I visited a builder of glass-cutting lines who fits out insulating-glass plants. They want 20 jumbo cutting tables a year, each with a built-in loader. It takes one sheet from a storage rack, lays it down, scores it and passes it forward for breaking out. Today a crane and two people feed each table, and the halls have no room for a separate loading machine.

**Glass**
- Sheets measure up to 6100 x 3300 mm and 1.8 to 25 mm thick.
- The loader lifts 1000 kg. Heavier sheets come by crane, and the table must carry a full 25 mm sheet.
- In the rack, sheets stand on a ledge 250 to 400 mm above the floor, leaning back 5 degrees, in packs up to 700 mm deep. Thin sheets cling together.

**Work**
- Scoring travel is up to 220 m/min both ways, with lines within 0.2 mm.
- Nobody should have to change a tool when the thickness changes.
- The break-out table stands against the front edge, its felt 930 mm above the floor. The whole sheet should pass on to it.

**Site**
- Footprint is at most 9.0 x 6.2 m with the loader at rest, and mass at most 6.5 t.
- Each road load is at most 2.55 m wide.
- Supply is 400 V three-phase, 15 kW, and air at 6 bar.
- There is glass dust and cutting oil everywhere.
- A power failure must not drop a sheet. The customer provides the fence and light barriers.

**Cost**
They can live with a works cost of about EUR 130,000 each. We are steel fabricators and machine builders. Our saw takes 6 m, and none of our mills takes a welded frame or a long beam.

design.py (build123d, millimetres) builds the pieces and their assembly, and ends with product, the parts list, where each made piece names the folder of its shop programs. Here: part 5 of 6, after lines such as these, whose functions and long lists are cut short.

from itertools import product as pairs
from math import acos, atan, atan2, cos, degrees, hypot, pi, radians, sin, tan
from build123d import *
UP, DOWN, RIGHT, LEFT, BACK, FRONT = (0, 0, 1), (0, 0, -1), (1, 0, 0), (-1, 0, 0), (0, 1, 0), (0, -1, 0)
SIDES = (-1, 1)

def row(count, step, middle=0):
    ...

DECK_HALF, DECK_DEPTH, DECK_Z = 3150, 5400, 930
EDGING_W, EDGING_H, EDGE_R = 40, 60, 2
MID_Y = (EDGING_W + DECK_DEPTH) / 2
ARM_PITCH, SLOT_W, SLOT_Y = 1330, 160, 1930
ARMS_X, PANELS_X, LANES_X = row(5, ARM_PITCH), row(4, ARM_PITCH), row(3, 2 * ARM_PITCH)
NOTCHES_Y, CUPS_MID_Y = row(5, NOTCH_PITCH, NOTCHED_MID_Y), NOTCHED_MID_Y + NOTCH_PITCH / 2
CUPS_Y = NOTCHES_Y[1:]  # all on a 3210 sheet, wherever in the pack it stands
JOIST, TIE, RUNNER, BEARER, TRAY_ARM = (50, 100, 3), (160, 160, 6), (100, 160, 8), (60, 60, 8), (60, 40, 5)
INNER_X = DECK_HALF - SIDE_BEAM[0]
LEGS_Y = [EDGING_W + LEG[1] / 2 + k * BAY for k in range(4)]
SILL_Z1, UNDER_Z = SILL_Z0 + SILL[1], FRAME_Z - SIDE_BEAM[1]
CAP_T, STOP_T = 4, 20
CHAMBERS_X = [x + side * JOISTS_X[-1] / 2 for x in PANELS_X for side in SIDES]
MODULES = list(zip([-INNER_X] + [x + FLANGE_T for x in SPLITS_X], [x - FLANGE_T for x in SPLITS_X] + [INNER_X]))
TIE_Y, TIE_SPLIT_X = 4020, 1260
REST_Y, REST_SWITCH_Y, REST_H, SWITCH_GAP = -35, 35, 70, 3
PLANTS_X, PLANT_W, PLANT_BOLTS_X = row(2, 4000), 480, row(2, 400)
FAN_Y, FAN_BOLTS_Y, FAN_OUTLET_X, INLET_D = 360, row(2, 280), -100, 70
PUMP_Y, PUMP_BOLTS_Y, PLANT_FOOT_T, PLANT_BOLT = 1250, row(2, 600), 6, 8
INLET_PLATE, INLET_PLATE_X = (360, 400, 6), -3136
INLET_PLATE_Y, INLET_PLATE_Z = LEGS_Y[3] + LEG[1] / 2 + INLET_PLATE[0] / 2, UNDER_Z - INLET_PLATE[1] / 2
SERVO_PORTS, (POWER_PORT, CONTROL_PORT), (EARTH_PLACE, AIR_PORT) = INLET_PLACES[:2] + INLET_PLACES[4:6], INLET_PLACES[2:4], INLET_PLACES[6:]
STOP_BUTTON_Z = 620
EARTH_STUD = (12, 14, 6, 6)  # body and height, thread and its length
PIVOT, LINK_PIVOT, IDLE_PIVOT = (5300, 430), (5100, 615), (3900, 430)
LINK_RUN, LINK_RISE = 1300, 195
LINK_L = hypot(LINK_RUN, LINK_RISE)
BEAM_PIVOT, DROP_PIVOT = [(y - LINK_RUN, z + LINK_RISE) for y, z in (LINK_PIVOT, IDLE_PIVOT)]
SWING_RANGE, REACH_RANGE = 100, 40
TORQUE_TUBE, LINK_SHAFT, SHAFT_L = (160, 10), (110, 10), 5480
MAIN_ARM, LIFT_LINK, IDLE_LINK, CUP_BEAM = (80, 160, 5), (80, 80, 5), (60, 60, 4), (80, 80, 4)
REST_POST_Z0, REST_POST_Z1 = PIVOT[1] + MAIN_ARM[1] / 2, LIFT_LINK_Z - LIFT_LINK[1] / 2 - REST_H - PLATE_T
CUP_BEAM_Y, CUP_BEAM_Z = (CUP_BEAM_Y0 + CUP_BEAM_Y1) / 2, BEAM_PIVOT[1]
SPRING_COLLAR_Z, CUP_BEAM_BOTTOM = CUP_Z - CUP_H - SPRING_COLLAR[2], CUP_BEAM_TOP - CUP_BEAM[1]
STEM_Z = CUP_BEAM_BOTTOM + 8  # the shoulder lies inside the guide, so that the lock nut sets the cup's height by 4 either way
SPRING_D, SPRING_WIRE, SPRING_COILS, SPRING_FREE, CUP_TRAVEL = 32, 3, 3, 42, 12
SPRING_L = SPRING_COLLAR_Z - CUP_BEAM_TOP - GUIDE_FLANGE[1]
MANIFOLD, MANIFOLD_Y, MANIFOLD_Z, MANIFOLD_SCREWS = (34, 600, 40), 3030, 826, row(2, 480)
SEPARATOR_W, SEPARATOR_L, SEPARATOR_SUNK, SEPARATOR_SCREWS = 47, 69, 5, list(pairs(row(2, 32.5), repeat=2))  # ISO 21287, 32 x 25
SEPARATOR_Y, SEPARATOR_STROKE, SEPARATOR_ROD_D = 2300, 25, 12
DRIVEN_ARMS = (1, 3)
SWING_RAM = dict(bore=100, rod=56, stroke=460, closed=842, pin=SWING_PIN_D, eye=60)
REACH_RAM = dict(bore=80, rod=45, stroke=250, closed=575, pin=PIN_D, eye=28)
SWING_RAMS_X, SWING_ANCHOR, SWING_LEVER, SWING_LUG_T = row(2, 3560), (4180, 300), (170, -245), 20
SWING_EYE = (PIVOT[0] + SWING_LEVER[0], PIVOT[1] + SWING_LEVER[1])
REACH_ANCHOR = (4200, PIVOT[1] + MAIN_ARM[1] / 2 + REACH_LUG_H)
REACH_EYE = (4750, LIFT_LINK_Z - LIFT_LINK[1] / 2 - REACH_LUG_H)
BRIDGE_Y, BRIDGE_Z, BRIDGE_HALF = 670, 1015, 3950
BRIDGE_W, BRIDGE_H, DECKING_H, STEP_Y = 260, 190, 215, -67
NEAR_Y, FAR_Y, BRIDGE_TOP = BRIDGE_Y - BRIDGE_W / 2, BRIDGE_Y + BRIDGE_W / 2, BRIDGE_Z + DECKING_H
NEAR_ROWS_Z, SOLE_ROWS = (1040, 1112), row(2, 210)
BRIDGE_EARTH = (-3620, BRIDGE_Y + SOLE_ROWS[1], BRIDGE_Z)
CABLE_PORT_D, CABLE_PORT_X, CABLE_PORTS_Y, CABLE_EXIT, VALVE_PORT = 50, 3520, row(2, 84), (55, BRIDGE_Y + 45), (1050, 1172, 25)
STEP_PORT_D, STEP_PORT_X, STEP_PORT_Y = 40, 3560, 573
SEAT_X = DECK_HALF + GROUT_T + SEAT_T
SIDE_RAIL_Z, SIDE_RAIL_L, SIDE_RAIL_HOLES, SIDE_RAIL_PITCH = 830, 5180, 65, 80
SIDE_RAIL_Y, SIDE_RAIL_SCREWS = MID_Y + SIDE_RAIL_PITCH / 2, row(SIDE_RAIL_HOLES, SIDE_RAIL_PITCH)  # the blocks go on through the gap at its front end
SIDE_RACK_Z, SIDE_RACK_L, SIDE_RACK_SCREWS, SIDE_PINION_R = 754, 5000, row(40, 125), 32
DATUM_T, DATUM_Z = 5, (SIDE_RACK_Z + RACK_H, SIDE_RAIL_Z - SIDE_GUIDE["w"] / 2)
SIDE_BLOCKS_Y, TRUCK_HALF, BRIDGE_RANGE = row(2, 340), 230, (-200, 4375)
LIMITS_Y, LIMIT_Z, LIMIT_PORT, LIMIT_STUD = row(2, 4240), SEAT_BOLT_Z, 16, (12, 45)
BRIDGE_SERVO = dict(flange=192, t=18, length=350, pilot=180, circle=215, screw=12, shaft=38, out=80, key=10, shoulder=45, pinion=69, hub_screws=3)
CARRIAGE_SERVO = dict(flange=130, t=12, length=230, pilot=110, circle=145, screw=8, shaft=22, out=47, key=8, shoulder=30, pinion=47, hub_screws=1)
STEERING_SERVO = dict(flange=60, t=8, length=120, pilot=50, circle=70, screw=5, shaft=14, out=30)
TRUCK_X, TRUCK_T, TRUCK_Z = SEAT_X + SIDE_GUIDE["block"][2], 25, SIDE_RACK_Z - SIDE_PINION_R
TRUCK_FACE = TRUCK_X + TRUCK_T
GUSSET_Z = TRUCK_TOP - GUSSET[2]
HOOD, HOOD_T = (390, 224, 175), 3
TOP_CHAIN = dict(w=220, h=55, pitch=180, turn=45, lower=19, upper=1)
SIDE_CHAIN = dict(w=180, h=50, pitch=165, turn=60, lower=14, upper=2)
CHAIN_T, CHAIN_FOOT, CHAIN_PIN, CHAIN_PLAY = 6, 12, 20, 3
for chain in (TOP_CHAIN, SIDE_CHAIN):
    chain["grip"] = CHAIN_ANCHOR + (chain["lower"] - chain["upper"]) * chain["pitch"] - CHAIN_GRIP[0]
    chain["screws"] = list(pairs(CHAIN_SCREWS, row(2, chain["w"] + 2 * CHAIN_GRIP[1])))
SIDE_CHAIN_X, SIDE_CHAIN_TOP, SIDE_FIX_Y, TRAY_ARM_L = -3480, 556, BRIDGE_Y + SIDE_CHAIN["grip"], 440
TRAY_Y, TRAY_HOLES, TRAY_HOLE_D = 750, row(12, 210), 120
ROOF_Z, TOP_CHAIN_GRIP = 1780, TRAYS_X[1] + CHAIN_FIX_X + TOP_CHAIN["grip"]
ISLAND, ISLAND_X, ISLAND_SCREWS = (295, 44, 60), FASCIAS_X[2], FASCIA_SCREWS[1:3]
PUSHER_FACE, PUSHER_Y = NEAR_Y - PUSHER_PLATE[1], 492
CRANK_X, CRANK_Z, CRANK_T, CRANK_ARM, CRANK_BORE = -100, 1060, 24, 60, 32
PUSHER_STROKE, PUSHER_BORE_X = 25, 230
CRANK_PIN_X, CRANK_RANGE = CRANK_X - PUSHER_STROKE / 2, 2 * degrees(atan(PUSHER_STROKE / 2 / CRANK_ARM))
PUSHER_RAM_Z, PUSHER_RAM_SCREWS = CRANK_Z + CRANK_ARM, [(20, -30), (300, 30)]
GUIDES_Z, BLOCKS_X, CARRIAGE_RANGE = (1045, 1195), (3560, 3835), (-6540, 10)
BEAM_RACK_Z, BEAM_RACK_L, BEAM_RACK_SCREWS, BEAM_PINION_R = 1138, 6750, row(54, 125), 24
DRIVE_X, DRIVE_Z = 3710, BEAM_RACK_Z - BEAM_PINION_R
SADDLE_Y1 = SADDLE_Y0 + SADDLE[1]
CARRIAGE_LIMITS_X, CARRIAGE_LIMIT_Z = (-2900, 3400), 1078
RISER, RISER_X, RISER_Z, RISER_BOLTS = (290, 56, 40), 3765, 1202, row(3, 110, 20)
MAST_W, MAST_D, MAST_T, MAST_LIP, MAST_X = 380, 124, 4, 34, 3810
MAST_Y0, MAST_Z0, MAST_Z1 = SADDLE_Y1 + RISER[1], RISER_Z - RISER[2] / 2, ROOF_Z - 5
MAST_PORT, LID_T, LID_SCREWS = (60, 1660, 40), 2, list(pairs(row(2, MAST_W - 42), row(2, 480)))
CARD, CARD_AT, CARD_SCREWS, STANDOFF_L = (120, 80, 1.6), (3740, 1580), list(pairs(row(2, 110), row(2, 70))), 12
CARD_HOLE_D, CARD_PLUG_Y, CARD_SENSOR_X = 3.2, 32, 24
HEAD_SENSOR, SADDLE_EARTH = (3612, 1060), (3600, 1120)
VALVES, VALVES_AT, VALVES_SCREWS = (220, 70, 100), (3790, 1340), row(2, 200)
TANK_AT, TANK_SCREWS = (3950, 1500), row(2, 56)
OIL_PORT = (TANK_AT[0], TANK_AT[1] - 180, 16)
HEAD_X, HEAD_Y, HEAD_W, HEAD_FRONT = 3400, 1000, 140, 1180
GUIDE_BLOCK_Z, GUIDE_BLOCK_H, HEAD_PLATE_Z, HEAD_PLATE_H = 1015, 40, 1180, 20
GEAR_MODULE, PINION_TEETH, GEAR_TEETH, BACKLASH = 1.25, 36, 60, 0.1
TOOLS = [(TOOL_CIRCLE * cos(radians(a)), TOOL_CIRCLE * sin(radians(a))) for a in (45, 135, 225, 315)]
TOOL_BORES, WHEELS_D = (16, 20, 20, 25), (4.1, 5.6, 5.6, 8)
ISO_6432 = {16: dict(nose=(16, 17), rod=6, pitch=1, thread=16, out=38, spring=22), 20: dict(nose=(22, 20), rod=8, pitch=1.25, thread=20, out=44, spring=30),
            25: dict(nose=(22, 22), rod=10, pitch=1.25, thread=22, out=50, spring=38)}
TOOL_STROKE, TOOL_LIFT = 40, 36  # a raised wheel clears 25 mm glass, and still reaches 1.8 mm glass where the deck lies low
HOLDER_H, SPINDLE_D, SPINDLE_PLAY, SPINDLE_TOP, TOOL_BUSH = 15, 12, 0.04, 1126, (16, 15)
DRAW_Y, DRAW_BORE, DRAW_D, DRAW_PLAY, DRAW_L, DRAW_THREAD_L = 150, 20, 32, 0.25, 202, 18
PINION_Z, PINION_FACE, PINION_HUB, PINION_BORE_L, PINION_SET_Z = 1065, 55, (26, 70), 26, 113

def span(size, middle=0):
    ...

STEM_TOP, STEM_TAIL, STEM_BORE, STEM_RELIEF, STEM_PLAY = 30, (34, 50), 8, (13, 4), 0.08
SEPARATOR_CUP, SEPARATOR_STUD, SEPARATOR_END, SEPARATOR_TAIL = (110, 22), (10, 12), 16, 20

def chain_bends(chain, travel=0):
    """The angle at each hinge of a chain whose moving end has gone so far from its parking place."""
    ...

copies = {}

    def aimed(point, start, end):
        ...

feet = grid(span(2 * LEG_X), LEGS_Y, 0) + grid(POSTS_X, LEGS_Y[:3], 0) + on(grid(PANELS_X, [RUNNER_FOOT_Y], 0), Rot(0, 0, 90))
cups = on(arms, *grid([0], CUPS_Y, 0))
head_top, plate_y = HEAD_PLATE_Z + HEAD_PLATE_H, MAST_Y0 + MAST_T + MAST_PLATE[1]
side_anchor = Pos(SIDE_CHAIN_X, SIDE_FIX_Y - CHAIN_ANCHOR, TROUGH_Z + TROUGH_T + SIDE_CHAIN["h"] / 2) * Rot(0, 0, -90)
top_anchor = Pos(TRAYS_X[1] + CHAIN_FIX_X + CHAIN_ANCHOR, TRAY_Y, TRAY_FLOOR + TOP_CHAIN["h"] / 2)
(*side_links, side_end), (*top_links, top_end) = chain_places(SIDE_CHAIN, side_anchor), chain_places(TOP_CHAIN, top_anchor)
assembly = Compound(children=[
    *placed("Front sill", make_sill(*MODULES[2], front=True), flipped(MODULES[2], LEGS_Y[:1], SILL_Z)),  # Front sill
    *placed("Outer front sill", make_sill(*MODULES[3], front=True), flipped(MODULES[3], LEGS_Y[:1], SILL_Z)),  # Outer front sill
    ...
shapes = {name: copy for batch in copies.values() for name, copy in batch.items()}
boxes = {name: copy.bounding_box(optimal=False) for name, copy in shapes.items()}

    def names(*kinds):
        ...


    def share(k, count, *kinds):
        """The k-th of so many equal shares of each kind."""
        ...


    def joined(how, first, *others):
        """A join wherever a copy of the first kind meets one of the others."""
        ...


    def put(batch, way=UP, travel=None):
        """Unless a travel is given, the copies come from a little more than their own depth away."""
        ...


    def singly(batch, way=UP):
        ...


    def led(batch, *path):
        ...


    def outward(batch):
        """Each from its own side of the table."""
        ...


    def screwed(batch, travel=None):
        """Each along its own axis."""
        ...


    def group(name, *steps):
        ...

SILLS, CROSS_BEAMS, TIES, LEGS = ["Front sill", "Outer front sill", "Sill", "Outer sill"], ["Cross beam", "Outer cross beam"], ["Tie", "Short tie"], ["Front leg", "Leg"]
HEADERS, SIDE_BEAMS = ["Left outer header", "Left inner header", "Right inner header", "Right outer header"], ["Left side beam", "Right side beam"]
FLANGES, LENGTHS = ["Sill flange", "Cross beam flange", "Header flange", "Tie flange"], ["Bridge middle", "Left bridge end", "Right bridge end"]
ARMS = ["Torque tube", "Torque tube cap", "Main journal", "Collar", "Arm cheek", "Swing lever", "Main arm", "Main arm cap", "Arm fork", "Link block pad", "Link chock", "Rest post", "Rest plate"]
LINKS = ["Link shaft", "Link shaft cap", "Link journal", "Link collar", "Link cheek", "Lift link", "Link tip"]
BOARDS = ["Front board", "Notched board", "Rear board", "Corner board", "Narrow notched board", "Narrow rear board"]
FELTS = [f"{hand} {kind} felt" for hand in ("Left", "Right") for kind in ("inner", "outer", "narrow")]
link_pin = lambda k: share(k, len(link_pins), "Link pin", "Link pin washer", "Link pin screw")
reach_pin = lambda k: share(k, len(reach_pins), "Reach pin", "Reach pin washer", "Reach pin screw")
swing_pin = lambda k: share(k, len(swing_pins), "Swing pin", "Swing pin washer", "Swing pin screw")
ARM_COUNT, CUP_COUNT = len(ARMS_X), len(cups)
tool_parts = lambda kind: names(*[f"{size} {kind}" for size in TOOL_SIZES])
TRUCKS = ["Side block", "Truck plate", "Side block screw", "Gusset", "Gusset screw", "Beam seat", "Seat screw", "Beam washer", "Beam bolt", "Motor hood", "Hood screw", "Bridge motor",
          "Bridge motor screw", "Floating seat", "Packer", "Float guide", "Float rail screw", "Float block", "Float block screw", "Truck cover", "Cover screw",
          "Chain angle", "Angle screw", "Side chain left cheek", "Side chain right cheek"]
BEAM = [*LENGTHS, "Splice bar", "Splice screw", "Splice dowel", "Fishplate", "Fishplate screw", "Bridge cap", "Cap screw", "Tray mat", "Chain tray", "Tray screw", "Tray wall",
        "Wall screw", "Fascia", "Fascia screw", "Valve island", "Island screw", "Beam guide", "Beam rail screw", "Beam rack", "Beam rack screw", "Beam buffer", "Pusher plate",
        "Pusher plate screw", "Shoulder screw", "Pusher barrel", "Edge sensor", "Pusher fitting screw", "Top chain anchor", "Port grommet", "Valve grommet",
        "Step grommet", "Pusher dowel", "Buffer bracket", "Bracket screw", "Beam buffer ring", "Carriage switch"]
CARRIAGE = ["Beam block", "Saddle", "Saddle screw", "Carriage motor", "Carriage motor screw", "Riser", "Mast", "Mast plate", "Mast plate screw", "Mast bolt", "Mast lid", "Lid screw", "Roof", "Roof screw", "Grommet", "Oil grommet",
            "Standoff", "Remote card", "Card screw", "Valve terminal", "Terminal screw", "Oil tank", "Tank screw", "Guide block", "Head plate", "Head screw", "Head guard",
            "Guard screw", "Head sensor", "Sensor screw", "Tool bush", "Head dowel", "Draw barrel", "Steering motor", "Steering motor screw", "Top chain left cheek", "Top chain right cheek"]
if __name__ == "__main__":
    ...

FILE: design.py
    bodies = {
        "frame": names("Front sill"),
        "arms": names(*ARMS, "Link rest", "Link switch", "Link block base", "Link block cap", "Link foot bolt", "Link cap bolt") + share(0, 2, "Reach lug") + swing_pin(1) + swing_pin(3) + reach_pin(0) + reach_pin(2),
        "lift links": names(*LINKS, "Lift link cap", "Slat", "Slat screw") + share(1, 2, "Reach lug") + reach_pin(1) + reach_pin(3),
        "bridge": names(*TRUCKS, *BEAM) + share(1, 2, "Chain anchor screw") + share(0, 2, "Chain grip screw") + ["Earth stud-2"],
        "carriage": names(*CARRIAGE) + tool_parts("barrel") + share(1, 2, "Chain grip screw") + ["Earth stud-3"],
        "carriage rotor": names("Carriage rotor", "Beam pinion", "Beam hub screw"),
        "steering": names("Steering rotor", "Steering pinion", "Pinion set screw"),
        "finger": names("Draw rod", "Draw finger", "Draw nut"),
    }

    def joint(name, kind, base, moves, at, axis, limits=None, **more):
        return {"name": name, "type": kind, "on": base, "moves": moves, "at": list(at), "axis": list(axis), **({"range": list(limits)} if limits else {}), **more}

    def stop(name, at, *between):
        return {"joint": name, "at": at, "between": list(between)}

    def drive(name, fixed, moving, rated, peak, speed, brake=False):
        return {"joint": name, "by": [fixed, moving], "rated": rated, "peak": peak, "speed": speed, "brake": brake}

    joints = [
        # At rest, load-holding valves bear the arms and links, the motor's brake holds the carriage, springs hold finger and tools, and air and the seals' friction the light separators
        joint("swing", "hinge", "frame", "arms", (0, *PIVOT), LEFT, (0, SWING_RANGE), holds_by=["Swing barrel-1", "Swing rod-1"]),
        joint("reach", "hinge", "arms", "lift links", (0, *LINK_PIVOT), LEFT, (0, REACH_RANGE), holds_by=["Reach barrel-1", "Reach rod-1"]),
        joint("bridge", "slide", "frame", "bridge", (0, BRIDGE_Y, SIDE_RAIL_Z), BACK, BRIDGE_RANGE),
        joint("carriage", "slide", "bridge", "carriage", (DRIVE_X, FAR_Y, DRIVE_Z), RIGHT, CARRIAGE_RANGE, holds_by=["Carriage motor-1", "Carriage rotor-1"]),
        joint("carriage rotor", "hinge", "carriage", "carriage rotor", (DRIVE_X, SADDLE_Y1, DRIVE_Z), BACK),
        joint("steering", "hinge", "carriage", "steering", (HEAD_X, HEAD_Y, PINION_Z), UP),
        joint("finger", "slide", "carriage", "finger", (HEAD_X, HEAD_Y + DRAW_Y, GUIDE_BLOCK_Z), UP, (-TOOL_STROKE, 0), holds_by=["Draw barrel-1", "Draw rod-1"]),
    ]
    stops = [stop("swing", 0, "Main arm-2", "Rest buffer-1"), stop("reach", 0, "Lift link-2", "Link rest-1"), *[stop("finger", end, "Draw rod-1", "Draw barrel-1") for end in (-TOOL_STROKE, 0)],
             stop("bridge", BRIDGE_RANGE[0], "Truck plate-2", "Side buffer-3"), stop("bridge", BRIDGE_RANGE[1], "Truck plate-2", "Side buffer-4"),
             stop("carriage", CARRIAGE_RANGE[0], "Saddle-1", "Beam buffer-1"), stop("carriage", CARRIAGE_RANGE[1], "Saddle-1", "Beam buffer-2")]
    couples = [{"follows": "carriage rotor", "drive": "carriage", "ratio": -degrees(1 / BEAM_PINION_R), "between": ["Beam pinion-1", "Beam rack-1"]}]
    thrust = lambda bore: round(0.6 * pi * bore ** 2 / 4) - ISO_6432[bore]["spring"]
    drives = [
        drive("swing", "Swing barrel-1", "Swing rod-1", 34500, 40000, 7, brake=True),
        drive("reach", "Reach barrel-1", "Reach rod-1", 31000, 36000, 5.5, brake=True),
        drive("bridge", "Bridge motor-2", "Bridge rotor-2", 2 * 40000 / SIDE_PINION_R, 2 * 150000 / SIDE_PINION_R, 3667, brake=True),
        drive("carriage", "Carriage motor-1", "Carriage rotor-1", 9500 / BEAM_PINION_R, 28600 / BEAM_PINION_R, 3667, brake=True),
        drive("steering", "Steering motor-1", "Steering rotor-1", 1.27, 3.8, 3000),
        drive("finger", "Draw barrel-1", "Draw rod-1", thrust(DRAW_BORE), thrust(DRAW_BORE), 200),
    ]
    loops, springs = [], []
    for k, x in enumerate(ARMS_X):
        beam, idle = f"cup beam {k + 1}", f"idle link {k + 1}"
        bodies["arms"] += link_pin(3 * k)
        bodies["lift links"] += link_pin(3 * k + 1)
        bodies[beam] = share(k, ARM_COUNT, "Cup beam", "Cup beam cap", "Tip cap", "Drop lug", "Beam eye", "Beam bush", "Beam nipple", "Cup guide", "Cup spring", "Manifold", "Manifold screw") + link_pin(3 * k + 2)
        bodies[idle] = share(k, ARM_COUNT, "Idle link", "Idle link cap", "Link adjuster", "Idle eye", "Idle bush", "Idle nipple")
        joints += [joint(beam, "hinge", "lift links", beam, (x, *BEAM_PIVOT), RIGHT), joint(idle, "hinge", "arms", idle, (x, *IDLE_PIVOT), LEFT)]
        loops.append({"between": [idle, beam], "at": [x, *DROP_PIVOT], "axis": list(RIGHT)})
    for k, place in enumerate(cups):
        cup, beam, (x, y, _) = f"cup {k + 1}", f"cup beam {k // len(CUPS_Y) + 1}", place.position
        bodies[cup] = share(k, CUP_COUNT, "Cup stem", "Spring collar", "Suction cup", "Stem nut")
        joints.append(joint(cup, "slide", beam, cup, (x, y, CUP_BEAM_Z), UP, (-CUP_TRAVEL, 0)))
        stops += [stop(cup, 0, f"Stem nut-{k + 1}", f"Cup guide-{k + 1}"), stop(cup, -CUP_TRAVEL, f"Spring collar-{k + 1}", f"Cup guide-{k + 1}")]
        springs.append({"copy": f"Cup spring-{k + 1}", "from": [beam, [x, y, SPRING_COLLAR_Z - SPRING_L]], "to": [cup, [x, y, SPRING_COLLAR_Z]]})
    for k, (side, arm) in enumerate(zip(("left", "right"), DRIVEN_ARMS)):
        for kind, ram, x, base, carrier, anchor, eye in (("swing", SWING_RAM, SWING_RAMS_X[k], "frame", "arms", SWING_ANCHOR, SWING_EYE),
                                                         ("reach", REACH_RAM, ARMS_X[arm], "arms", "lift links", REACH_ANCHOR, REACH_EYE)):
            barrel, piston = f"{side} {kind} barrel", f"{side} {kind} rod"
            bodies[barrel], bodies[piston] = [f"{kind.title()} barrel-{k + 1}"], [f"{kind.title()} rod-{k + 1}"]
            along = Vector(0, eye[0] - anchor[0], eye[1] - anchor[1])
            closed = ram["closed"] - along.length
            joints += [joint(barrel, "hinge", base, barrel, (x, *anchor), RIGHT), joint(piston, "slide", barrel, piston, (x, *eye), along.normalized(), (closed, closed + ram["stroke"]))]
            stops += [stop(piston, at, *bodies[piston], *bodies[barrel]) for at in (closed, closed + ram["stroke"])]
            loops.append({"between": [piston, carrier], "at": [x, *eye], "axis": list(RIGHT)})
        separator, rotor = f"{side} separator", f"{side} bridge rotor"
        bodies[f"cup beam {arm + 1}"] += share(k, 2, "Separator barrel", "Separator screw", "Glass feeler")
        bodies[separator], bodies[rotor] = share(k, 2, "Separator rod", "Separator cup"), share(k, 2, "Bridge rotor", "Side pinion", "Side hub screw")
        joints += [joint(separator, "slide", f"cup beam {arm + 1}", separator, (ARMS_X[arm], SEPARATOR_Y, CUP_BEAM_Z), UP, (-SEPARATOR_STROKE, 0), holds_by=[f"Separator barrel-{k + 1}", f"Separator rod-{k + 1}"]),
                   joint(rotor, "hinge", "bridge", rotor, (SIDES[k] * TRUCK_FACE, BRIDGE_Y, TRUCK_Z), RIGHT)]
        stops += [stop(separator, at, f"Separator rod-{k + 1}", f"Separator barrel-{k + 1}") for at in (-SEPARATOR_STROKE, 0)]
        couples.append({"follows": rotor, "drive": "bridge", "ratio": degrees(1 / SIDE_PINION_R), "between": [f"Side pinion-{k + 1}", f"Side rack-{k + 1}"]})
        drives.append(drive(separator, f"Separator barrel-{k + 1}", f"Separator rod-{k + 1}", 410, 410, 100))
    for k, x in enumerate(LANES_X):
        pusher, piston = f"pusher {k + 1}", f"pusher rod {k + 1}"
        bodies[pusher], bodies[piston] = share(k, 3, "Crank", "Crank bush", "Pad arm", "Pad arm screw", "Pusher pad", "Pad washer", "Pad screw"), share(k, 3, "Pusher rod")
        joints += [joint(pusher, "hinge", "bridge", pusher, (x + CRANK_X, PUSHER_Y, CRANK_Z), BACK, (0, CRANK_RANGE)),
                   joint(piston, "slide", "bridge", piston, (x + CRANK_PIN_X, PUSHER_Y, PUSHER_RAM_Z), RIGHT, (0, PUSHER_STROKE))]
        stops += [stop(piston, at, f"Pusher rod-{k + 1}", f"Pusher barrel-{k + 1}") for at in (0, PUSHER_STROKE)]
        loops.append({"between": [pusher, piston], "type": "slot", "at": [x + CRANK_PIN_X, PUSHER_Y, PUSHER_RAM_Z], "axis": list(BACK), "along": [CRANK_PIN_X - CRANK_X, 0, CRANK_ARM]})
        drives.append(drive(pusher, f"Pusher barrel-{k + 1}", f"Pusher rod-{k + 1}", 25, 29, 90))
    for k, ((x, y), barrel, piston, union, swivel, wheel) in enumerate(zip(TOOLS, *map(tool_parts, ("barrel", "rod", "union", "swivel", "wheel")))):
        tool, spindle, force = f"tool {k + 1}", f"spindle {k + 1}", thrust(TOOL_BORES[k])
        bodies[tool], bodies[spindle] = [piston, union, f"Oil fitting-{k + 1}"], share(k, 4, "Spindle", "Steering gear", "Gear pin", "Holder set screw") + [swivel, wheel]
        at = (HEAD_X + x, HEAD_Y + y, SPINDLE_TOP)
        joints += [joint(tool, "slide", "carriage", tool, at, UP, (-TOOL_STROKE, 0), holds_by=[barrel, piston]), joint(spindle, "hinge", tool, spindle, at, UP)]
        stops += [stop(tool, end, piston, barrel) for end in (-TOOL_STROKE, 0)]
        couples.append({"follows": spindle, "drive": "steering", "ratio": -PINION_TEETH / GEAR_TEETH, "between": [f"Steering gear-{k + 1}", "Steering pinion-1"]})
        drives.append(drive(tool, barrel, piston, force, force, 200))
    CHAINS = {"bridge": ("side chain", SIDE_CHAIN, side_links, side_end, "frame", LEFT, 1), "carriage": ("top chain", TOP_CHAIN, top_links, top_end, "bridge", FRONT, -1)}
    for carrier, (name, chain, links, end, base, axis, _) in CHAINS.items():
        for k, (place, bend) in enumerate(zip(links, chain_bends(chain)), 1):
            link = f"{name} {k}"
            bodies[link] = [f"{name.capitalize()} link-{k}"]
            limp = {"limp": True} if k > 1 else {}
            joints.append(joint(link, "hinge", base, link, place.position, axis, (-bend - CHAIN_PLAY, chain["turn"] - bend + CHAIN_PLAY), **limp))
            base = link
        loops.append({"between": [base, carrier], "at": list(end.position), "axis": list(axis)})

    # MAG fillet welds, airtight all round each chamber floor; felt and pads go on with contact glue, dowels, cup guides and tool bushes with retaining compound,
    # cups, spring collars, swivels, gear pins and holder set screws with thread sealant.
    # The wide boards are bedded in polyurethane adhesive, which seals the air chambers and holds the boards down against the fans' pressure.
    welds = lambda kinds, *others: [join for kind in kinds for join in joined("weld", kind, *others)]
    joins = [
        *welds(LEGS, *SILLS, "Side rail", *SIDE_BEAMS, "Side beam cap", "Tray arm", "Inlet plate", "Foot plate"),
        *joined("weld", "Side rail", "Tray arm"), *joined("weld", "Bearer", *SILLS), *joined("weld", "Runner", *SILLS, *TIES, "Main block pad", "Main chock", "Foot plate"), *joined("weld", "Anchor lug", "Tie"),
        *joined("weld", "Post", *SILLS, *HEADERS, *CROSS_BEAMS, "Cross head"), *joined("weld", "Post", "Runner")[len(PANELS_X):], *joined("weld", "Foot plate", "Front sill", "Sill"),
        *welds(SIDE_BEAMS, *HEADERS, *CROSS_BEAMS, "Side beam cap", "Outrigger", "Inlet plate"), *welds(FLANGES, *SILLS, *CROSS_BEAMS, *HEADERS, *TIES),
        *joined("weld", "Joist", *HEADERS, *CROSS_BEAMS, "Cross head", "Outrigger", "Chamber floor", "Seam strip", "Chamber end", "Joist cap"),
        *joined("weld", "Chamber floor", *HEADERS, "Seam strip", "Chamber end"),
        *joined("weld", "Torque tube", "Torque tube cap", "Main journal", "Arm cheek", "Swing lever"), *joined("weld", "Collar", "Main journal"),
        *joined("weld", "Main arm", "Arm cheek", "Main arm cap", "Arm fork", "Link block pad", "Reach lug", "Rest post"), *joined("weld", "Rest plate", "Rest post"),
        *joined("weld", "Link chock", "Link block pad"), *joined("weld", "Link shaft", "Link shaft cap", "Link journal"),
        *joined("weld", "Link cheek", "Link journal", "Link collar", "Lift link"), *joined("weld", "Lift link", "Lift link cap", "Link tip", "Reach lug"),
        *joined("weld", "Idle link", "Idle eye", "Idle link cap"), *joined("weld", "Link adjuster", "Idle link cap"),
        *joined("weld", "Cup beam", "Cup beam cap", "Tip cap", "Drop lug"), *joined("weld", "Cup beam cap", "Beam eye"),
        *joined("press", "Flange dowel", *FLANGES)[::2], *joined("press", "Splice dowel", "Splice bar", "Fishplate"), *joined("press", "Pusher dowel", "Pusher plate"), *joined("press", "Head dowel", "Saddle"),
        *joined("press", "Idle bush", "Idle eye"), *joined("press", "Beam bush", "Beam eye"), *joined("press", "Crank bush", "Crank"), *joined("glue", "Tool bush", "Guide block"),
        *joined("press", "Gear pin", "Steering gear"), *joined("press", "Standoff", "Mast"),
        *joined("snap", "Mast", "Grommet", "Oil grommet"), *joined("snap", "Port grommet", "Left bridge end", "Right bridge end"), *joined("snap", "Valve grommet", "Bridge middle"),
        *joined("snap", "Switch grommet", "Left side beam"), *joined("snap", "Button grommet", "Front leg"), *joined("snap", "Step grommet", *LENGTHS),
        *joined("clamp", "Side pinion", "Bridge rotor"), *joined("clamp", "Beam pinion", "Carriage rotor"),
        *joined("glue", "Fan gasket", *HEADERS), *joined("glue", "Cup guide", "Cup beam"), *joined("glue", "Lane strip", "Front board"), *joined("glue", "Glide pad", "Front board"),
        *[join for kind in BOARDS[:3] for join in joined("glue", kind, "Joist", *HEADERS, "Seam strip", "Chamber end")],
        *[[felt, board, "glue"] for kind in FELTS for felt, board, _ in joined("glue", kind, *BOARDS)
          if abs(boxes[felt].center().X - boxes[board].center().X) < SLOT_W],
    ]

    # The beam's dowel holes are drilled and reamed H7 through both pieces, with the splices screwed up on a straight bed; each plate and bar is marked for its place.
    tolerances = {"together": [[plate, length] for plate in ("Pusher plate", "Fishplate", "Splice bar") for length in LENGTHS]}

    # ---- Order of assembly

    arm_steps = lambda k: [
        group(f"idle link {k + 1}", put(share(k, ARM_COUNT, "Link adjuster")),
              *[put([half], (0, side * LINK_RUN / LINK_L, -side * LINK_RISE / LINK_L)) for kind in ("Idle link cap", "Idle link") for half, side in zip(share(k, ARM_COUNT, kind), SIDES)],
              *[put([eye], (0, side * LINK_RUN / LINK_L, -side * LINK_RISE / LINK_L)) for eye, side in zip(share(k, ARM_COUNT, "Idle eye"), (1, -1))], *screwed(share(k, ARM_COUNT, "Idle bush", "Idle nipple"))),
        group(f"cup beam {k + 1}", put(share(k, ARM_COUNT, "Cup beam")), put(share(k, ARM_COUNT, "Cup beam cap"), BACK), put(share(k, ARM_COUNT, "Tip cap"), FRONT),
              put(share(k, ARM_COUNT, "Beam eye"), BACK), put(share(k, ARM_COUNT, "Drop lug"), DOWN), *screwed(share(k, ARM_COUNT, "Beam bush", "Beam nipple")),
              put(share(k, ARM_COUNT, "Cup guide")), put(share(k, ARM_COUNT, "Cup spring")), put(share(k, ARM_COUNT, "Cup stem")), put(share(k, ARM_COUNT, "Spring collar")), put(share(k, ARM_COUNT, "Stem nut"), DOWN),
              put(share(k, ARM_COUNT, "Manifold"), RIGHT), put(share(k, ARM_COUNT, "Manifold screw"), RIGHT), put(share(k, ARM_COUNT, "Suction cup"))),
        put([f"@idle link {k + 1}"], FRONT, 200), put([f"@cup beam {k + 1}"], UP, 400),
    ]
    motor_steps = lambda name, parts, pinion, clamp, way: [group(name, put(parts), put([pinion], [-v for v in way], 100), *screwed(clamp)), put([f"@{name}"], way, 400)]
    linked = lambda kind: [{"put": [name], "in_place": "opened"} for name in names(kind)]  # each link's cheeks spring over the pins of the next
    pinned = lambda kind, batch: [step for part in ("", " washer", " screw") for step in screwed([name for name in batch if name in copies[kind + part]])]
    floor_strips, board_strips = names("Seam strip")[:len(CHAMBERS_X)], names("Seam strip")[len(CHAMBERS_X):]
    rail_gap_y = (EDGING_W + STOP_T + SIDE_RAIL_Y - SIDE_RAIL_L / 2) / 2

    def weldment(k):
        """One of the frame's four, built aside: all that is welded to its length of the header."""
        own = set(names(HEADERS[k]))
        while more := {name for *ends, how in joins if how == "weld" and own & set(ends) for name in ends} - own:
            own |= more
        middle = sum(MODULES[k]) / 2
        steps = [
            (names(*SILLS), UP), (names(*LEGS)[:6], UP), (names("Side rail"), UP), (names(*LEGS)[6:], UP), (names("Bearer", "Runner"), UP), (names(*TIES), UP),
            (names("Foot plate"), DOWN), (names("Main block pad", "Anchor lug"), UP), (names("Tray arm"), LEFT), (names("Post"), UP), (names("Main chock"), UP),
            (names(*HEADERS, *CROSS_BEAMS, "Cross head"), UP), *[([name for name in names(*FLANGES) if side * (shapes[name].position.X - middle) > 0], (side, 0, 0)) for side in SIDES],
            (names(*SIDE_BEAMS), UP), (names("Side beam cap")[:2], FRONT), (names("Side beam cap")[2:], BACK), (names("Inlet plate"), LEFT), (names("Outrigger"), UP), (names("Joist"), UP),
            (floor_strips, DOWN), (share(0, 2, "Chamber floor"), UP), (share(1, 2, "Chamber floor"), UP), (board_strips, UP), (names("Chamber end", "Joist cap"), BACK)]
        return group(f"frame {k + 1}", *[put(mine, way) for batch, way in steps if (mine := [name for name in batch if name in own])])

    def through_flanges(side, *kinds):
        """Down through the slots or, for the ties, in from the rear."""
        rear = [name for name in names(*kinds) if shapes[name].position.Y > TIE_Y - TIE[0]]
        return [led([name for name in names(*kinds) if name not in rear], (50 * side, 0, 0), (0, 250, 0), (0, 0, 1000)), led(rear, (50 * side, 0, 0), (0, 0, 200), (0, 1800, 0))]

    def strung(*kinds):
        """Slid along a shaft from both its ends, the innermost first."""
        reach = lambda name: round(abs(shapes[name].position.X))
        return [put([name], RIGHT if shapes[name].position.X >= 0 else LEFT, SHAFT_L / 2 + 100 - reach(name)) for name in sorted(names(*kinds), key=reach)]

    order = [
        *[step for k, way in ((1, UP), (2, RIGHT), (0, LEFT), (3, RIGHT)) for step in (weldment(k), put([f"@frame {k + 1}"], way, 200))],
        *through_flanges(1, "Flange dowel", "Flange bolt"), *through_flanges(-1, "Flange nut"),
        *[step for k in range(len(feet)) for step in (group(f"foot {k + 1}", put([f"Foot-{k + 1}"]), put([f"Foot nut-{k + 1}"])), put([f"@foot {k + 1}"], DOWN, 80))],
        put(names("Power pack", "Vacuum unit"), FRONT, 1700), put(share(0, 2, "Plant bolt")),
        put(names("Fan gasket"), DOWN), put(names("Fan"), FRONT, 700), put(share(1, 2, "Plant bolt")),
        put(names("Switch grommet") + ["Button grommet-1"], RIGHT), put(["Button grommet-2"], LEFT), put(names("Rest buffer", "Arm switch")), put(names("Main block base")), put(names("Main foot bolt")),
        put(names("Swing barrel", "Swing rod"), BACK, 1600), *pinned("Swing pin", swing_pin(0) + swing_pin(2)),
        group("loader",
              put(names("Torque tube")), *strung("Main journal", "Collar", "Arm cheek", "Swing lever"), *outward(names("Torque tube cap")),
              put(names("Main arm"), FRONT), put(names("Main arm cap"), FRONT), put(names("Arm fork"), FRONT),
              put(names("Link block pad", "Rest post") + share(0, 2, "Reach lug")), put(names("Link chock", "Rest plate")), put(names("Link block base", "Link rest", "Link switch")), put(names("Link foot bolt")),
              put(names("Reach barrel", "Reach rod")), *pinned("Reach pin", reach_pin(0) + reach_pin(2)),
              group("lift links", put(names("Link shaft")), *strung("Link journal", "Link collar", "Link cheek"), *outward(names("Link shaft cap")),
                    put(names("Lift link")), put(names("Lift link cap")[::2], FRONT), put(names("Lift link cap")[1::2], BACK), put(names("Link tip")), put(share(1, 2, "Reach lug"), DOWN)),
              put(["@lift links"], UP, 500), led(names("Link block cap"), (0, 0, 70), (0, 500, 0)), put(names("Link cap bolt")),
              *pinned("Reach pin", reach_pin(1) + reach_pin(3)),
              *[step for k in range(ARM_COUNT) for step in arm_steps(k)], *pinned("Link pin", names("Link pin", "Link pin washer", "Link pin screw")),
              put(names("Glass feeler")), put(names("Separator barrel", "Separator rod"), DOWN), put(names("Separator screw"), DOWN), put(names("Separator cup"))),
        led(["@loader"], (0, 0, 100), (0, 3700, 0)), led(names("Main block cap"), (0, 0, 95), (0, 500, 0)), put(names("Main cap bolt"), UP, 200),
        *pinned("Swing pin", swing_pin(1) + swing_pin(3)), put(names("Slat")), put(names("Slat screw")),
        *singly(names(*BOARDS)), put(names("Board screw")), put(names("Lane strip")), *singly(names(*FELTS)), put(names("Glide pad")),
        *outward(names("Guide seat")), *screwed(names("Jack screw")), *outward(names("Datum strip")), *screwed(names("Seat bolt")), *[{"put": [name], "in_place": "poured"} for name in names("Seat grout")],
        *singly(names("Left front edging", "Right front edging"), FRONT), *singly(share(0, 2, "Side edging"), LEFT), *singly(share(1, 2, "Side edging"), RIGHT), *screwed(names("Edging screw")),
        put(names("Panel")[:4], FRONT), *outward(names("Panel")[4:]), *screwed(names("Panel screw")),
        *screwed(names("Connector", "Servo connector", "Air unit", "Stop button")), *screwed(names("Inlet screw")), *singly(names("Trough")), put(names("Trough screw")),
        *screwed(names("Side guide", "Side rack")), *screwed(names("Side rail screw", "Side rack screw")),
        *[led([name], (0, rail_gap_y - shapes[name].position.Y, 0), (side * 60, 0, 0)) for k, side in enumerate(SIDES) for name in share(k, 2, "Side block")[::-1]],
        *screwed(names("Side buffer", "Bridge switch")), *screwed(names("Side buffer ring"), 250),
        *[step for k, side in enumerate(SIDES) for step in (
            group(f"truck {k + 1}", put(share(k, 2, "Truck plate")), put(share(k, 2, "Gusset"), (side, 0, 0)), *screwed(share(k, 2, "Gusset screw")), put([names("Beam seat", "Floating seat")[k]]),
                  put(share(k, 2, "Seat screw"))),
            put([f"@truck {k + 1}"], (side, 0, 0), 300))],
        *screwed(names("Side block screw")),
        group("beam", put(names("Bridge middle")), *outward(names("Splice bar")), *outward(names("Left bridge end", "Right bridge end")), *screwed(names("Splice screw")),
              put(names("Fishplate"), DOWN), put(names("Fishplate screw"), DOWN), put(names("Pusher plate"), FRONT), put(names("Pusher plate screw"), FRONT), *screwed(names("Splice dowel", "Pusher dowel")),
              put(names("Beam guide", "Beam rack"), BACK), put(names("Beam rail screw", "Beam rack screw", "Carriage switch"), BACK), put(names("Float guide"), DOWN), put(names("Float rail screw"), DOWN),
              put(names("Beam block", "Float block")[::2], RIGHT, 500), put(names("Beam block", "Float block")[1::2], RIGHT, 500), *outward(names("Bridge cap")), *screwed(names("Cap screw")),
              put(names("Buffer bracket"), BACK), put(names("Bracket screw"), BACK), *screwed(names("Beam buffer")), *screwed(names("Beam buffer ring"), 110),
              put(names("Port grommet"), DOWN), put(names("Step grommet")), put(names("Valve grommet"), FRONT)),
        put(names("Packer")), put(["@beam"], UP, 300), put(names("Beam washer"), DOWN), put(names("Beam bolt"), DOWN), put(names("Float block screw"), DOWN),
        *outward(names("Motor hood", "Truck cover")), *screwed(names("Hood screw", "Cover screw")),
        put(names("Chain angle"), LEFT), put(names("Angle screw"), LEFT),
        put(names("Side chain anchor")), put(share(0, 2, "Chain anchor screw")), *linked("Side chain link"), put(names("Side chain left cheek"), LEFT),
        put(names("Side chain right cheek"), RIGHT), put(share(0, 2, "Chain grip screw")),
        *[step for k, side in enumerate(SIDES) for step in motor_steps(f"bridge motor {k + 1}", share(k, 2, "Bridge motor", "Bridge rotor"), f"Side pinion-{k + 1}", share(k, 2, "Side hub screw"), (side, 0, 0))],
        *screwed(names("Bridge motor screw")),
        put(names("Tray mat")), *singly(names("Chain tray")), put(names("Tray screw")), *singly(names("Tray wall"), FRONT), put(names("Wall screw"), FRONT),
        *singly(names("Fascia"), FRONT), put(names("Valve island"), FRONT), put(names("Fascia screw", "Island screw"), FRONT),
        put(names("Pusher barrel", "Pusher rod"), FRONT), put(names("Edge sensor"), FRONT), put(names("Pusher fitting screw"), FRONT),
        *[step for k in range(len(LANES_X)) for step in (
            group(f"crank {k + 1}", put(share(k, 3, "Crank")), *screwed(share(k, 3, "Crank bush")), put(share(k, 3, "Pad arm"), FRONT), put(share(k, 3, "Pad arm screw"), BACK), *[put(share(k, 3, kind), FRONT) for kind in ("Pusher pad", "Pad washer", "Pad screw")]),
            led([f"@crank {k + 1}"], (30 * sin(radians(CRANK_RANGE / 2)), 0, -30 * cos(radians(CRANK_RANGE / 2))), (0, -600, 0)))],
        put(names("Shoulder screw"), FRONT),
        group("head",
              put(names("Guide block")), *screwed(names("Tool bush")), put(names("Spindle", "Draw finger"), DOWN), put(names("Steering gear")), *screwed(names("Gear pin")),
              put(tool_parts("wheel"), DOWN), *screwed(names("Holder set screw")), put(tool_parts("union") + tool_parts("swivel")), *screwed(names("Oil fitting")),
              group("head plate", put(names("Head plate")),
                    group("steering motor", put(names("Steering motor", "Steering rotor")), put(names("Steering pinion"), DOWN), *screwed(names("Pinion set screw"))),
                    put(["@steering motor"], UP, 150), put(names("Steering motor screw")), put(tool_parts("barrel") + tool_parts("rod") + names("Draw barrel", "Draw rod")), put(names("Draw nut"), DOWN)),
              put(["@head plate"], UP, 150), put(names("Saddle"), FRONT), put(names("Head dowel"), FRONT), put(names("Head screw"), FRONT)),
        put(["@head"], BACK, 300), put(names("Saddle screw"), BACK),
        *motor_steps("carriage motor", names("Carriage motor", "Carriage rotor"), "Beam pinion-1", names("Beam hub screw"), BACK), put(names("Carriage motor screw"), BACK),
        group("mast", put(names("Mast")), put(names("Mast plate"), DOWN), put(names("Mast plate screw", "Standoff"), FRONT), put(names("Grommet"), LEFT), put(names("Oil grommet"), FRONT), put(names("Remote card", "Valve terminal"), BACK),
              put(names("Card screw", "Terminal screw"), BACK), put(names("Oil tank"), FRONT), put(names("Tank screw"), FRONT)),
        put(names("Riser"), BACK), put(["@mast"], BACK, 300), put(names("Mast bolt"), BACK), put(names("Mast lid"), BACK), put(names("Lid screw"), BACK),
        put(names("Top chain anchor")), put(share(1, 2, "Chain anchor screw")), *linked("Top chain link"), put(names("Top chain left cheek"), FRONT),
        put(names("Top chain right cheek"), BACK, 10), put(names("Roof")), *screwed(names("Roof screw")), put(share(1, 2, "Chain grip screw")),
        put(names("Head sensor"), BACK), put(names("Sensor screw"), BACK), *screwed(names("Earth stud")), put(names("Head guard"), BACK), put(names("Guard screw"), BACK),
    ]

    # ---- Cables and hoses

    def laid(d, body, *points):
        """Straight runs through the points, with bends of four diameters' radius."""
        points = [Vector(point) for point in points]
        runs = [b - a for a, b in zip(points, points[1:])]
        marks = [(points[0], runs[0])]
        for corner, before, after in zip(points[1:], runs, runs[1:]):
            cut = min(4 * d * tan(radians(before.get_angle(after) / 2)), 0.49 * before.length, 0.49 * after.length)
            marks += [(corner - cut * before.normalized(), before), (corner + cut * after.normalized(), after)] if cut > 1 else []
        return [[body, list(point), list(way.normalized())] for point, way in marks + [(points[-1], runs[-1])]]

    def cable(d, finish, *legs):
        """Each leg is a body and its points, or marks that are ready."""
        return {"d": d, "finish": finish, "through": [mark for leg in legs for mark in (laid(d, *leg) if isinstance(leg[0], str) else leg)]}

    def wrap(body, x, pivot, radius, *angles):
        """Round the back of a shaft, so that the loop opens as the joint turns."""
        return [[body, [x, pivot[0] + radius * cos(a), pivot[1] + radius * sin(a)], [0, -sin(a), cos(a)]] for a in map(radians, angles)]

    def chained(carrier, across):
        name, chain, links, *_ = CHAINS[carrier]
        return [[f"{name} {k}", list((link * Pos(chain["pitch"] / 2, across, -5)).position), list(Plane(link).x_dir)] for k, link in enumerate(links, 1)]

    # Behind the inlet plate: each socket's place, how far it stands in, its lane beside the left legs, and its free contacts
    sockets = {"power": (POWER_PORT, 0, 50, pairs(row(2, 24), row(2, 18))), "control": (CONTROL_PORT, 0, 170, pairs(row(8, 8), row(3, 11))),
               "air": (AIR_PORT, 0, 50, pairs(row(4, 14), row(2, 14))), "earth": (EARTH_PLACE, 18, 110, pairs(row(2, 6), [0])),
               **{f"servo {k + 1}": (port, 0, 95 + 30 * (k % 2), iter([(0, 0)])) for k, port in enumerate(SERVO_PORTS)}}

    def trunk(socket, y):
        """From the next free place behind the inlet plate, forward along the left legs to y."""
        port, depth, lane, free = sockets[socket]
        along, up = next(free)
        y0, z, x = INLET_PLATE_Y + port[0] + along, INLET_PLATE_Z + port[1] + up, lane + along - INNER_X
        return [(INLET_PLATE_X + depth, y0, z), (x, y0, z), (x, y, z)]

    def across(socket, y, z, *points):
        """Down from the trunk at y, and across the table at height z to the first point."""
        start = trunk(socket, y)
        return ("frame", *start, (start[-1][0], y, z), (points[0][0], y, z), *points)

    def to_bridge(socket, lane, *points):
        x, y, z = SIDE_CHAIN_X + lane, LEGS_Y[2] + 450 - lane, side_anchor.position.Z
        top, back = side_end.position.Z, BRIDGE_Y + HOOD[1] / 2 + 60
        return (across(socket, y, 60, (x, SIDE_FIX_Y + 250, 60), (x, SIDE_FIX_Y + 100, z), (x, SIDE_FIX_Y - 60, z)), chained("bridge", lane),
                ("bridge", (x, BRIDGE_Y, top), (x, back, top), (x, back, TRUCK_Z + 50), *points))

    def into_beam(cell, x, y, z):
        """Over the left hood and up through the port of one cell of the beam."""
        x, y = x - CABLE_PORT_X, BRIDGE_Y + CABLE_PORTS_Y[cell] + y
        return [(x, BRIDGE_Y + HOOD[1] / 2 + 60, GUSSET_Z + 70), (x, y, GUSSET_Z + 70), (x, y, z)]

    def to_carriage(socket, lane, port, *points):
        x, y, z, run = CABLE_EXIT[0] + port[0], CABLE_EXIT[1] + port[1], top_anchor.position.Z, BRIDGE_Z + 100 - port[0]
        turn = MAST_X - MAST_W / 2 - 90 + lane / 2
        return (*to_bridge(socket, lane - 40, *into_beam(1, *port, run), (x, y, run), (x, y, z), (x + 130, TRAY_Y + lane, z), (top_anchor.position.X - 60, TRAY_Y + lane, z)),
                chained("carriage", lane), ("carriage", (TOP_CHAIN_GRIP, TRAY_Y + lane, top_end.position.Z), (turn, TRAY_Y + lane, top_end.position.Z), (turn, MAST_Y0 - 60, top_end.position.Z), *points))

    def up_arm(k, side, radius, *points):
        x = ARMS_X[k] + side * BESIDE_ARM
        return wrap("frame", x, PIVOT, radius, -90, -60, -30), wrap("arms", x, PIVOT, radius, *points)

    def to_manifold(k, radius, z):
        x, beam = ARMS_X[k] + BESIDE_ARM, f"cup beam {k + 1}"
        return (*up_arm(k, 1, radius, 95), wrap("lift links", x, LINK_PIVOT, radius - 20, 80), ("lift links", (x, LINK_PIVOT[0] - 200, z - 60), (x, LINK_PIVOT[0] - 400, z), (x, BEAM_PIVOT[0] + 150, z)),
                (beam, (x, BEAM_PIVOT[0] - 150, z), (x, MANIFOLD_Y + MANIFOLD[1] / 2, z)))

    POWER, SERVO, SIGNAL, AIR, OIL, HOSE = "black rubber", "#d9731a plastic", "#55595c plastic", "#1b8a9c plastic", "#d8d2b4 plastic", "black rubber"
    EARTH = "#8fb22a plastic"
    BESIDE_ARM, CROSS_Y = 66, LEGS_Y[2] + 80
    plug_x, plug_z = TRUCK_FACE + BRIDGE_SERVO["length"] + BRIDGE_SERVO["flange"] / 6, TRUCK_Z + BRIDGE_SERVO["flange"] / 4
    plug_y, port_x = BRIDGE_Y + BRIDGE_SERVO["flange"] / 6, MAST_X - MAST_W / 2
    port_y, port_z, island_y, island_top = MAST_Y0 + MAST_PORT[0], MAST_PORT[1], NEAR_Y - 22, NEAR_ROWS_Z[1] + 44
    valves_top, card_y = VALVES_AT[1] + VALVES[2] / 2 - 4, MAST_Y0 + STANDOFF_L + CARD[2]
    valves_end, tank_y, oil_z = VALVES_AT[0] + 77, MAST_Y0 - 36, OIL_PORT[1] - 2
    power_y, power_z = INLET_PLATE_Y + POWER_PORT[0], INLET_PLATE_Z + POWER_PORT[1]
    earth_z, air_y, air_z = INLET_PLATE_Z + EARTH_PLACE[1] - 6, INLET_PLATE_Y + AIR_PORT[0], INLET_PLATE_Z + AIR_PORT[1] - 15
    carriage_plug_y, step_z = SADDLE_Y1 + CARRIAGE_SERVO["length"] + 11, BRIDGE_Z + BRIDGE_H
    over_step = lambda side: [(side * x, STEP_PORT_Y + y, z) for x, y, z in ((STEP_PORT_X + 50, 0, step_z - 100), (STEP_PORT_X - 18, 0, step_z + 34), (STEP_PORT_X - 180, 12, step_z + 8))]

    # Supply rails, all from the separate cabinet:
    #   400 V three-phase, fused at 32 A. Through the power connector, contactors with motor breakers feed the two fans (3.3 A each), the vacuum pump (2.6 A) and the power pack (14.5 A).
    #   Through a servo connector each, drives feed the two bridge motors (11 A, 41 A peak; 4 mm2), the carriage motor (5 A, 15 A peak) and the steering motor (2.8 A, 8.4 A peak);
    #   each hybrid cable also carries its motor's earth and encoder pair, and those of bridge and carriage the 24 V brake pair (1 A) from the drives' brake outputs.
    #   While the finger or a pusher is down, the bridge's drives are limited to 900 N in all.
    #   All drives together draw at most 9 kW, and only while the power pack stands still.
    #   Frame, bridge and carriage each have an earth stud with a wire of its own.
    #   24 V, 10 A, with the field bus, through the control connector. The controller's outputs work the power pack's proportional valves, the air dump valve and the five manifolds; its inputs
    #   take the cylinder transducers, arm and link switches, the travel switches of bridge and carriage, vacuum switches and, by way of the manifolds, the feelers.
    #   Swing and reach may move only while the front travel switch sees the bridge. The bridge may leave only while both arm switches see the main arms and both link switches the lift links.
    #   A sheet is lifted only while every manifold's switch reads 0.6 bar of vacuum; the cups hold twice the rated load in shear down to 0.55.
    #   The valve island works the pushers and reads the three edge sensors, which find the sheet's front edge and skew. The remote card (24 V, 1 A) works the four tool valves,
    #   the finger valve and four oil valves, gives the regulator its 0 to 10 V set-point, and reads the head sensor, which finds the sheet's side.
    #   The two stop buttons, at the front corners, lie in both channels of the safety relay, in series with those of the console and the fence gate. The relay brakes the drives and then
    #   drops their torque, the power pack's contactor and the air, so that the springs lift tools and finger; the vacuum stays on.
    #   The machine runs inside a fence whose light barriers go to the same relay; they are its guard against the arms, the bridge and the open racks and gears.
    # Air at 6 bar goes to the valve island, the valve terminal and the five manifolds; vacuum at 0.7 bar to the manifolds; oil at 180 bar to the four cylinders.
    # Tubes and hoses end in elbows and glands, and are clipped along their way; these are left out, as are the hand pump outside the fence and its four hoses
    cables = [
        cable(16, SERVO, *to_bridge("servo 1", 20, (-plug_x - 90, plug_y + 110, plug_z + 60), (-plug_x - 90, plug_y, plug_z), (-plug_x, plug_y, plug_z))),
        cable(16, SERVO, *to_bridge("servo 2", 40, *into_beam(0, -8, 0, BRIDGE_Z + 40), *over_step(-1), *over_step(1)[::-1], (CABLE_PORT_X, BRIDGE_Y + CABLE_PORTS_Y[0], BRIDGE_Z + 40), (CABLE_PORT_X, BRIDGE_Y + CABLE_PORTS_Y[0], GUSSET_Z + 60),
                                    (plug_x + 110, 2 * BRIDGE_Y - plug_y, GUSSET_Z + 60), (plug_x + 110, 2 * BRIDGE_Y - plug_y, plug_z), (plug_x, 2 * BRIDGE_Y - plug_y, plug_z))),
        cable(12, SERVO, *to_carriage("servo 3", -24, (-9, -9), (port_x - 40, carriage_plug_y, 1500), (DRIVE_X - 22, carriage_plug_y, 1300), (DRIVE_X - 22, carriage_plug_y, DRIVE_Z + 43))),
        cable(10, SERVO, *to_carriage("servo 4", -8, (-9, 9), (HEAD_X - 18, HEAD_Y + 3.5, 1600), (HEAD_X - 18, HEAD_Y + 3.5, head_top + STEERING_SERVO["length"] + 10))),
        cable(8, SIGNAL, *to_carriage("control", 8, (9, -9), (port_x - 80, port_y - 11, port_z), (CARD_AT[0], port_y - 11, port_z), (CARD_AT[0], card_y + 12, port_z - 30), (CARD_AT[0], card_y + 2, CARD_AT[1] + CARD_PLUG_Y))),
        cable(10, AIR, *to_carriage("air", 24, (9, 9), (port_x - 70, port_y, port_z + 11), (VALVES_AT[0] + 70, port_y, port_z + 11), (VALVES_AT[0] + 70, port_y, valves_top))),
        cable(8, SIGNAL, ("carriage", (CARD_AT[0], card_y + 2, CARD_AT[1] - CARD_PLUG_Y), (CARD_AT[0], card_y + 20, CARD_AT[1] - 80), (CARD_AT[0], card_y + 20, valves_top))),
        cable(6, OIL, ("carriage", (TANK_AT[0], tank_y, TANK_AT[1] - 140), (TANK_AT[0], tank_y, oil_z), (TANK_AT[0], plate_y + 30, oil_z), (valves_end, plate_y + 30, oil_z))),
        cable(4, AIR, ("carriage", (valves_end, plate_y + 50, oil_z + 5), (TANK_AT[0], plate_y + 50, oil_z + 5), (TANK_AT[0], MAST_Y0 - 18, oil_z + 5), (TANK_AT[0] + 42, MAST_Y0 - 18, oil_z + 5),
                       (TANK_AT[0] + 42, tank_y, TANK_AT[1] + 35), (TANK_AT[0], tank_y, TANK_AT[1] + 35), (TANK_AT[0], tank_y, TANK_AT[1]))),
        cable(4, SIGNAL, ("carriage", (HEAD_SENSOR[0], SADDLE_Y1 + 40, HEAD_SENSOR[1]), (HEAD_SENSOR[0], port_y - 12, HEAD_SENSOR[1]), (port_x - 35, port_y - 12, RISER_Z), (port_x - 35, port_y - 12, port_z - 8),
                          (CARD_AT[0] - CARD_SENSOR_X, port_y - 12, port_z - 8), (CARD_AT[0] - CARD_SENSOR_X, card_y + 12, port_z - 30), (CARD_AT[0] - CARD_SENSOR_X, card_y + 2, CARD_AT[1] + CARD_PLUG_Y))),
        cable(6, EARTH, ("frame", (INLET_PLATE_X, power_y, power_z), (INLET_PLATE_X + 70, power_y, power_z), (INLET_PLATE_X + 70, power_y, earth_z), (INLET_PLATE_X + 18, power_y, earth_z))),
        cable(6, EARTH, *to_bridge("earth", 71, (SIDE_CHAIN_X + 71, BRIDGE_Y + HOOD[1] / 2 + 60, GUSSET_Z + 40), (*BRIDGE_EARTH[:2], GUSSET_Z + 40), (*BRIDGE_EARTH[:2], BRIDGE_Z - EARTH_STUD[1]))),
        cable(6, EARTH, *to_carriage("earth", 48, (0, 0), (SADDLE_EARTH[0], MAST_Y0 + 24, 1500), (SADDLE_EARTH[0], MAST_Y0 + 24, SADDLE_EARTH[1]), (SADDLE_EARTH[0], SADDLE_Y1 + EARTH_STUD[1], SADDLE_EARTH[1]))),
        *[cable(8, finish, *to_bridge(socket, lane, *into_beam(0, 10, 2 * side, BRIDGE_Z + 130 + 3 * side), (VALVE_PORT[0] + side, BRIDGE_Y - 60, VALVE_PORT[1]), (VALVE_PORT[0] + side, island_y - 12, VALVE_PORT[1]),
                                      (VALVE_PORT[0] - 20, island_y + side, island_top - 26 + 3 * side), (ISLAND_X + 114, island_y + side, island_top - 26 + 3 * side)))
          for socket, finish, lane, side in (("control", SIGNAL, 0, -5), ("air", AIR, 60, 5))],
        *[cable(10, POWER, across("power", FAN_Y + 260 + 20 * k, 675, (x + 65, FAN_Y - 40, 675), (x + 65, FAN_Y - 40, SILL_Z1 + 330))) for k, x in enumerate(PLANTS_X)],
        cable(12, POWER, across("power", PUMP_Y - 450, 585, (PLANTS_X[0] - 90, PUMP_Y - 250, 585))),
        cable(10, POWER, across("power", PUMP_Y - 480, 400, (PLANTS_X[1] + 140, PUMP_Y - 270, 400))),
        cable(8, SIGNAL, across("control", PUMP_Y - 400, 590, (PLANTS_X[0] + 130, PUMP_Y, 590))),
        cable(5, SIGNAL, across("control", PUMP_Y + 360, 420, (PLANTS_X[1] + 140, PUMP_Y + 270, 420))),
        cable(7, SIGNAL, ("frame", (start := trunk("control", 0)[0]), (INLET_PLATE_X + 80, *start[1:]), (INLET_PLATE_X + 80, air_y, air_z), (INLET_PLATE_X, air_y, air_z))),
        *[cable(7, SIGNAL, across("control", FAN_Y + 330 + 10 * side, STOP_BUTTON_Z, *[(side * x, LEGS_Y[0], STOP_BUTTON_Z) for x in (INNER_X - 60, DECK_HALF)])) for side in SIDES],
        *[cable(5, SIGNAL, *to_bridge("control", lane, *into_beam(1, 0, 17 * side, CARRIAGE_LIMIT_Z), (x, BRIDGE_Y + CABLE_PORTS_Y[1] + 17 * side, CARRIAGE_LIMIT_Z), (x, FAR_Y - 16, CARRIAGE_LIMIT_Z)))
          for x, lane, side in zip(CARRIAGE_LIMITS_X, (-74, 52), SIDES)],
        *[cable(5, SIGNAL, across("control", y + 100, 660, (60 - INNER_X, y, 660), (60 - INNER_X, y, LIMIT_Z), (LIMIT_STUD[1] - DATUM_T - SEAT_X, y, LIMIT_Z))) for y in (MID_Y + y for y in LIMITS_Y)],
    ]
    for k, x in enumerate(ARMS_X):
        beam, side_x, vacuum_x = f"cup beam {k + 1}", x + BESIDE_ARM, PLANTS_X[1] + 85 + 20 * k
        cables += [
            cable(16, HOSE, ("frame", (vacuum_x, PUMP_Y + 270, 480), (vacuum_x, LEGS_Y[1] + 250, 480), (vacuum_x, LEGS_Y[1] + 550, 325), (vacuum_x, CROSS_Y + 20 * k, 325), (side_x, CROSS_Y + 20 * k, 325),
                             (side_x, TIE_Y - 200, 300), (side_x, PIVOT[0] - 100, 300)), *to_manifold(k, 130, MANIFOLD_Z + 8)),
            cable(7, SIGNAL, across("control", CROSS_Y + 130 + 10 * k, 342, (side_x, TIE_Y - 200, 315), (side_x, PIVOT[0] - 100, 315)), *to_manifold(k, 115, MANIFOLD_Z - 6)),
            cable(6, AIR, across("air", CROSS_Y + 90 + 8 * k, 355, (side_x, TIE_Y - 200, 325), (side_x, PIVOT[0] - 100, 325)), *to_manifold(k, 105, MANIFOLD_Z - 15)),
        ]
        ports_y = row(5, 90, MANIFOLD_Y)
        for at, (y, port) in enumerate(zip(CUPS_Y, (0, 1, 3, 4))):
            low, top = STEM_Z - STEM_TAIL[1] - 42, (x + CUP_BEAM[0] / 2 + MANIFOLD[0] / 2, ports_y[port])
            past_lug = [(side_x, y + 260, low), (side_x, y, low)] if at == 0 else []
            cables.append(cable(10, AIR, (beam, (*top, MANIFOLD_Z - 50), (*top, low), *past_lug, (x, y, low), (x, y, low + 41)), [[f"cup {len(CUPS_Y) * k + at + 1}", [x, y, STEM_Z - STEM_TAIL[1] + 10], list(UP)]]))
    for k, (side, arm) in enumerate(zip(("left", "right"), DRIVEN_ARMS)):
        x, beam = ARMS_X[arm], f"cup beam {arm + 1}"
        front, tail_z = MANIFOLD_Y - MANIFOLD[1] / 2, CUP_BEAM_BOTTOM - SEPARATOR_L - SEPARATOR_TAIL
        swing_ram, reach_ram = [Pos(at, 0, 0) * aimed(anchor, anchor, eye) for at, anchor, eye in ((SWING_RAMS_X[k], SWING_ANCHOR, SWING_EYE), (x, REACH_ANCHOR, REACH_EYE))]
        on_ram = lambda ram, *points: [(ram * Pos(*point)).position for point in points]
        to_reach_ram = lambda radius, lane: (*up_arm(arm, -1, radius, 95), ("arms", (x - BESIDE_ARM, LINK_PIVOT[0] + 60, 370 + radius), (x - BESIDE_ARM, REACH_EYE[0], 370 + radius)),
                                             (f"{side} reach barrel", *on_ram(reach_ram, (-BESIDE_ARM, 480, -40 + lane), (-BESIDE_ARM, 400, 70 + lane / 2), (lane, 290, 70), (lane, 200, 70))))
        for line, lane in enumerate((-15, 15)):
            swing_x, reach_x, z, y = PLANTS_X[0] + 85 + 60 * k, PLANTS_X[0] + 110 + 60 * k, 520 + 40 * line, CROSS_Y + 220 + 60 * k + 15 * line
            pack = lambda at, y, to: ("frame", (at, PUMP_Y + 250, z), (at, LEGS_Y[1] + 250, z), (at, LEGS_Y[1] + 550, 290 + 15 * line), (at, y, 290 + 15 * line), (to, y, 290 + 15 * line))
            cables += [
                cable(13, HOSE, (*pack(swing_x, y, SWING_RAMS_X[k] + lane), (SWING_RAMS_X[k] + lane, TIE_Y - 100, 385)), (f"{side} swing barrel", *on_ram(swing_ram, (lane, 20, 80), (lane, 110, 80)))),
                cable(13, HOSE, (*pack(reach_x, y + 30, x - BESIDE_ARM), (x - BESIDE_ARM, PIVOT[0] - 100, 290 + 15 * line)), *to_reach_ram(140 - 15 * line, lane)),
            ]
        cables += [
            cable(5, SIGNAL, across("control", CROSS_Y + 185 + 8 * k, 342, (SWING_RAMS_X[k], TIE_Y - 100, 395)), (f"{side} swing barrel", *on_ram(swing_ram, (0, 20, 88), (0, 110, 88)))),
            cable(5, SIGNAL, across("control", CROSS_Y + 201 + 8 * k, 342, (x - BESIDE_ARM, TIE_Y - 200, 320), (x - BESIDE_ARM, PIVOT[0] - 100, 320)), *to_reach_ram(110, 0)),
            cable(5, SIGNAL, across("control", CROSS_Y + 380 + 8 * k, 335, (x + 45, TIE_Y + REST_SWITCH_Y, 320), (x + 9, TIE_Y + REST_SWITCH_Y, 320))),
            cable(5, SIGNAL, across("control", CROSS_Y + 400 + 8 * k, 342, (x - BESIDE_ARM, TIE_Y - 100, 328), (x - BESIDE_ARM, PIVOT[0] - 100, 328)), *up_arm(arm, -1, 102, 95),
                  ("arms", (x - BESIDE_ARM, LINK_PIVOT[0] + 60, 472), (x - BESIDE_ARM, TIE_Y + REST_SWITCH_Y, 472), *[(x - out, TIE_Y + REST_SWITCH_Y, REST_POST_Z1 + 40) for out in (BESIDE_ARM, 9)])),
            *[cable(6, AIR, (beam, (x + 58, front, z), (x + 58, SEPARATOR_Y + lane, z), *[(x + out, SEPARATOR_Y + lane, CUP_BEAM_BOTTOM - port) for out in (58, SEPARATOR_W / 2)]))
              for z, lane, port in zip(span(24, MANIFOLD_Z), (5, -5), (SEPARATOR_END / 2, SEPARATOR_L - SEPARATOR_END / 2))],
            cable(6, AIR, (beam, (x + BESIDE_ARM, front, MANIFOLD_Z), (x + BESIDE_ARM, SEPARATOR_Y + 90, MANIFOLD_Z), (x + BESIDE_ARM, SEPARATOR_Y + 90, tail_z)),
                  (f"{side} separator", (x + 25, SEPARATOR_Y + 35, tail_z - 55), (x, SEPARATOR_Y, tail_z - 55), (x, SEPARATOR_Y, tail_z))),
            cable(4, SIGNAL, (beam, (x + 57, CUPS_MID_Y, MANIFOLD_Z + 20), (x + 57, CUPS_MID_Y, 875), (x + 9, CUPS_MID_Y, 875))),
        ]
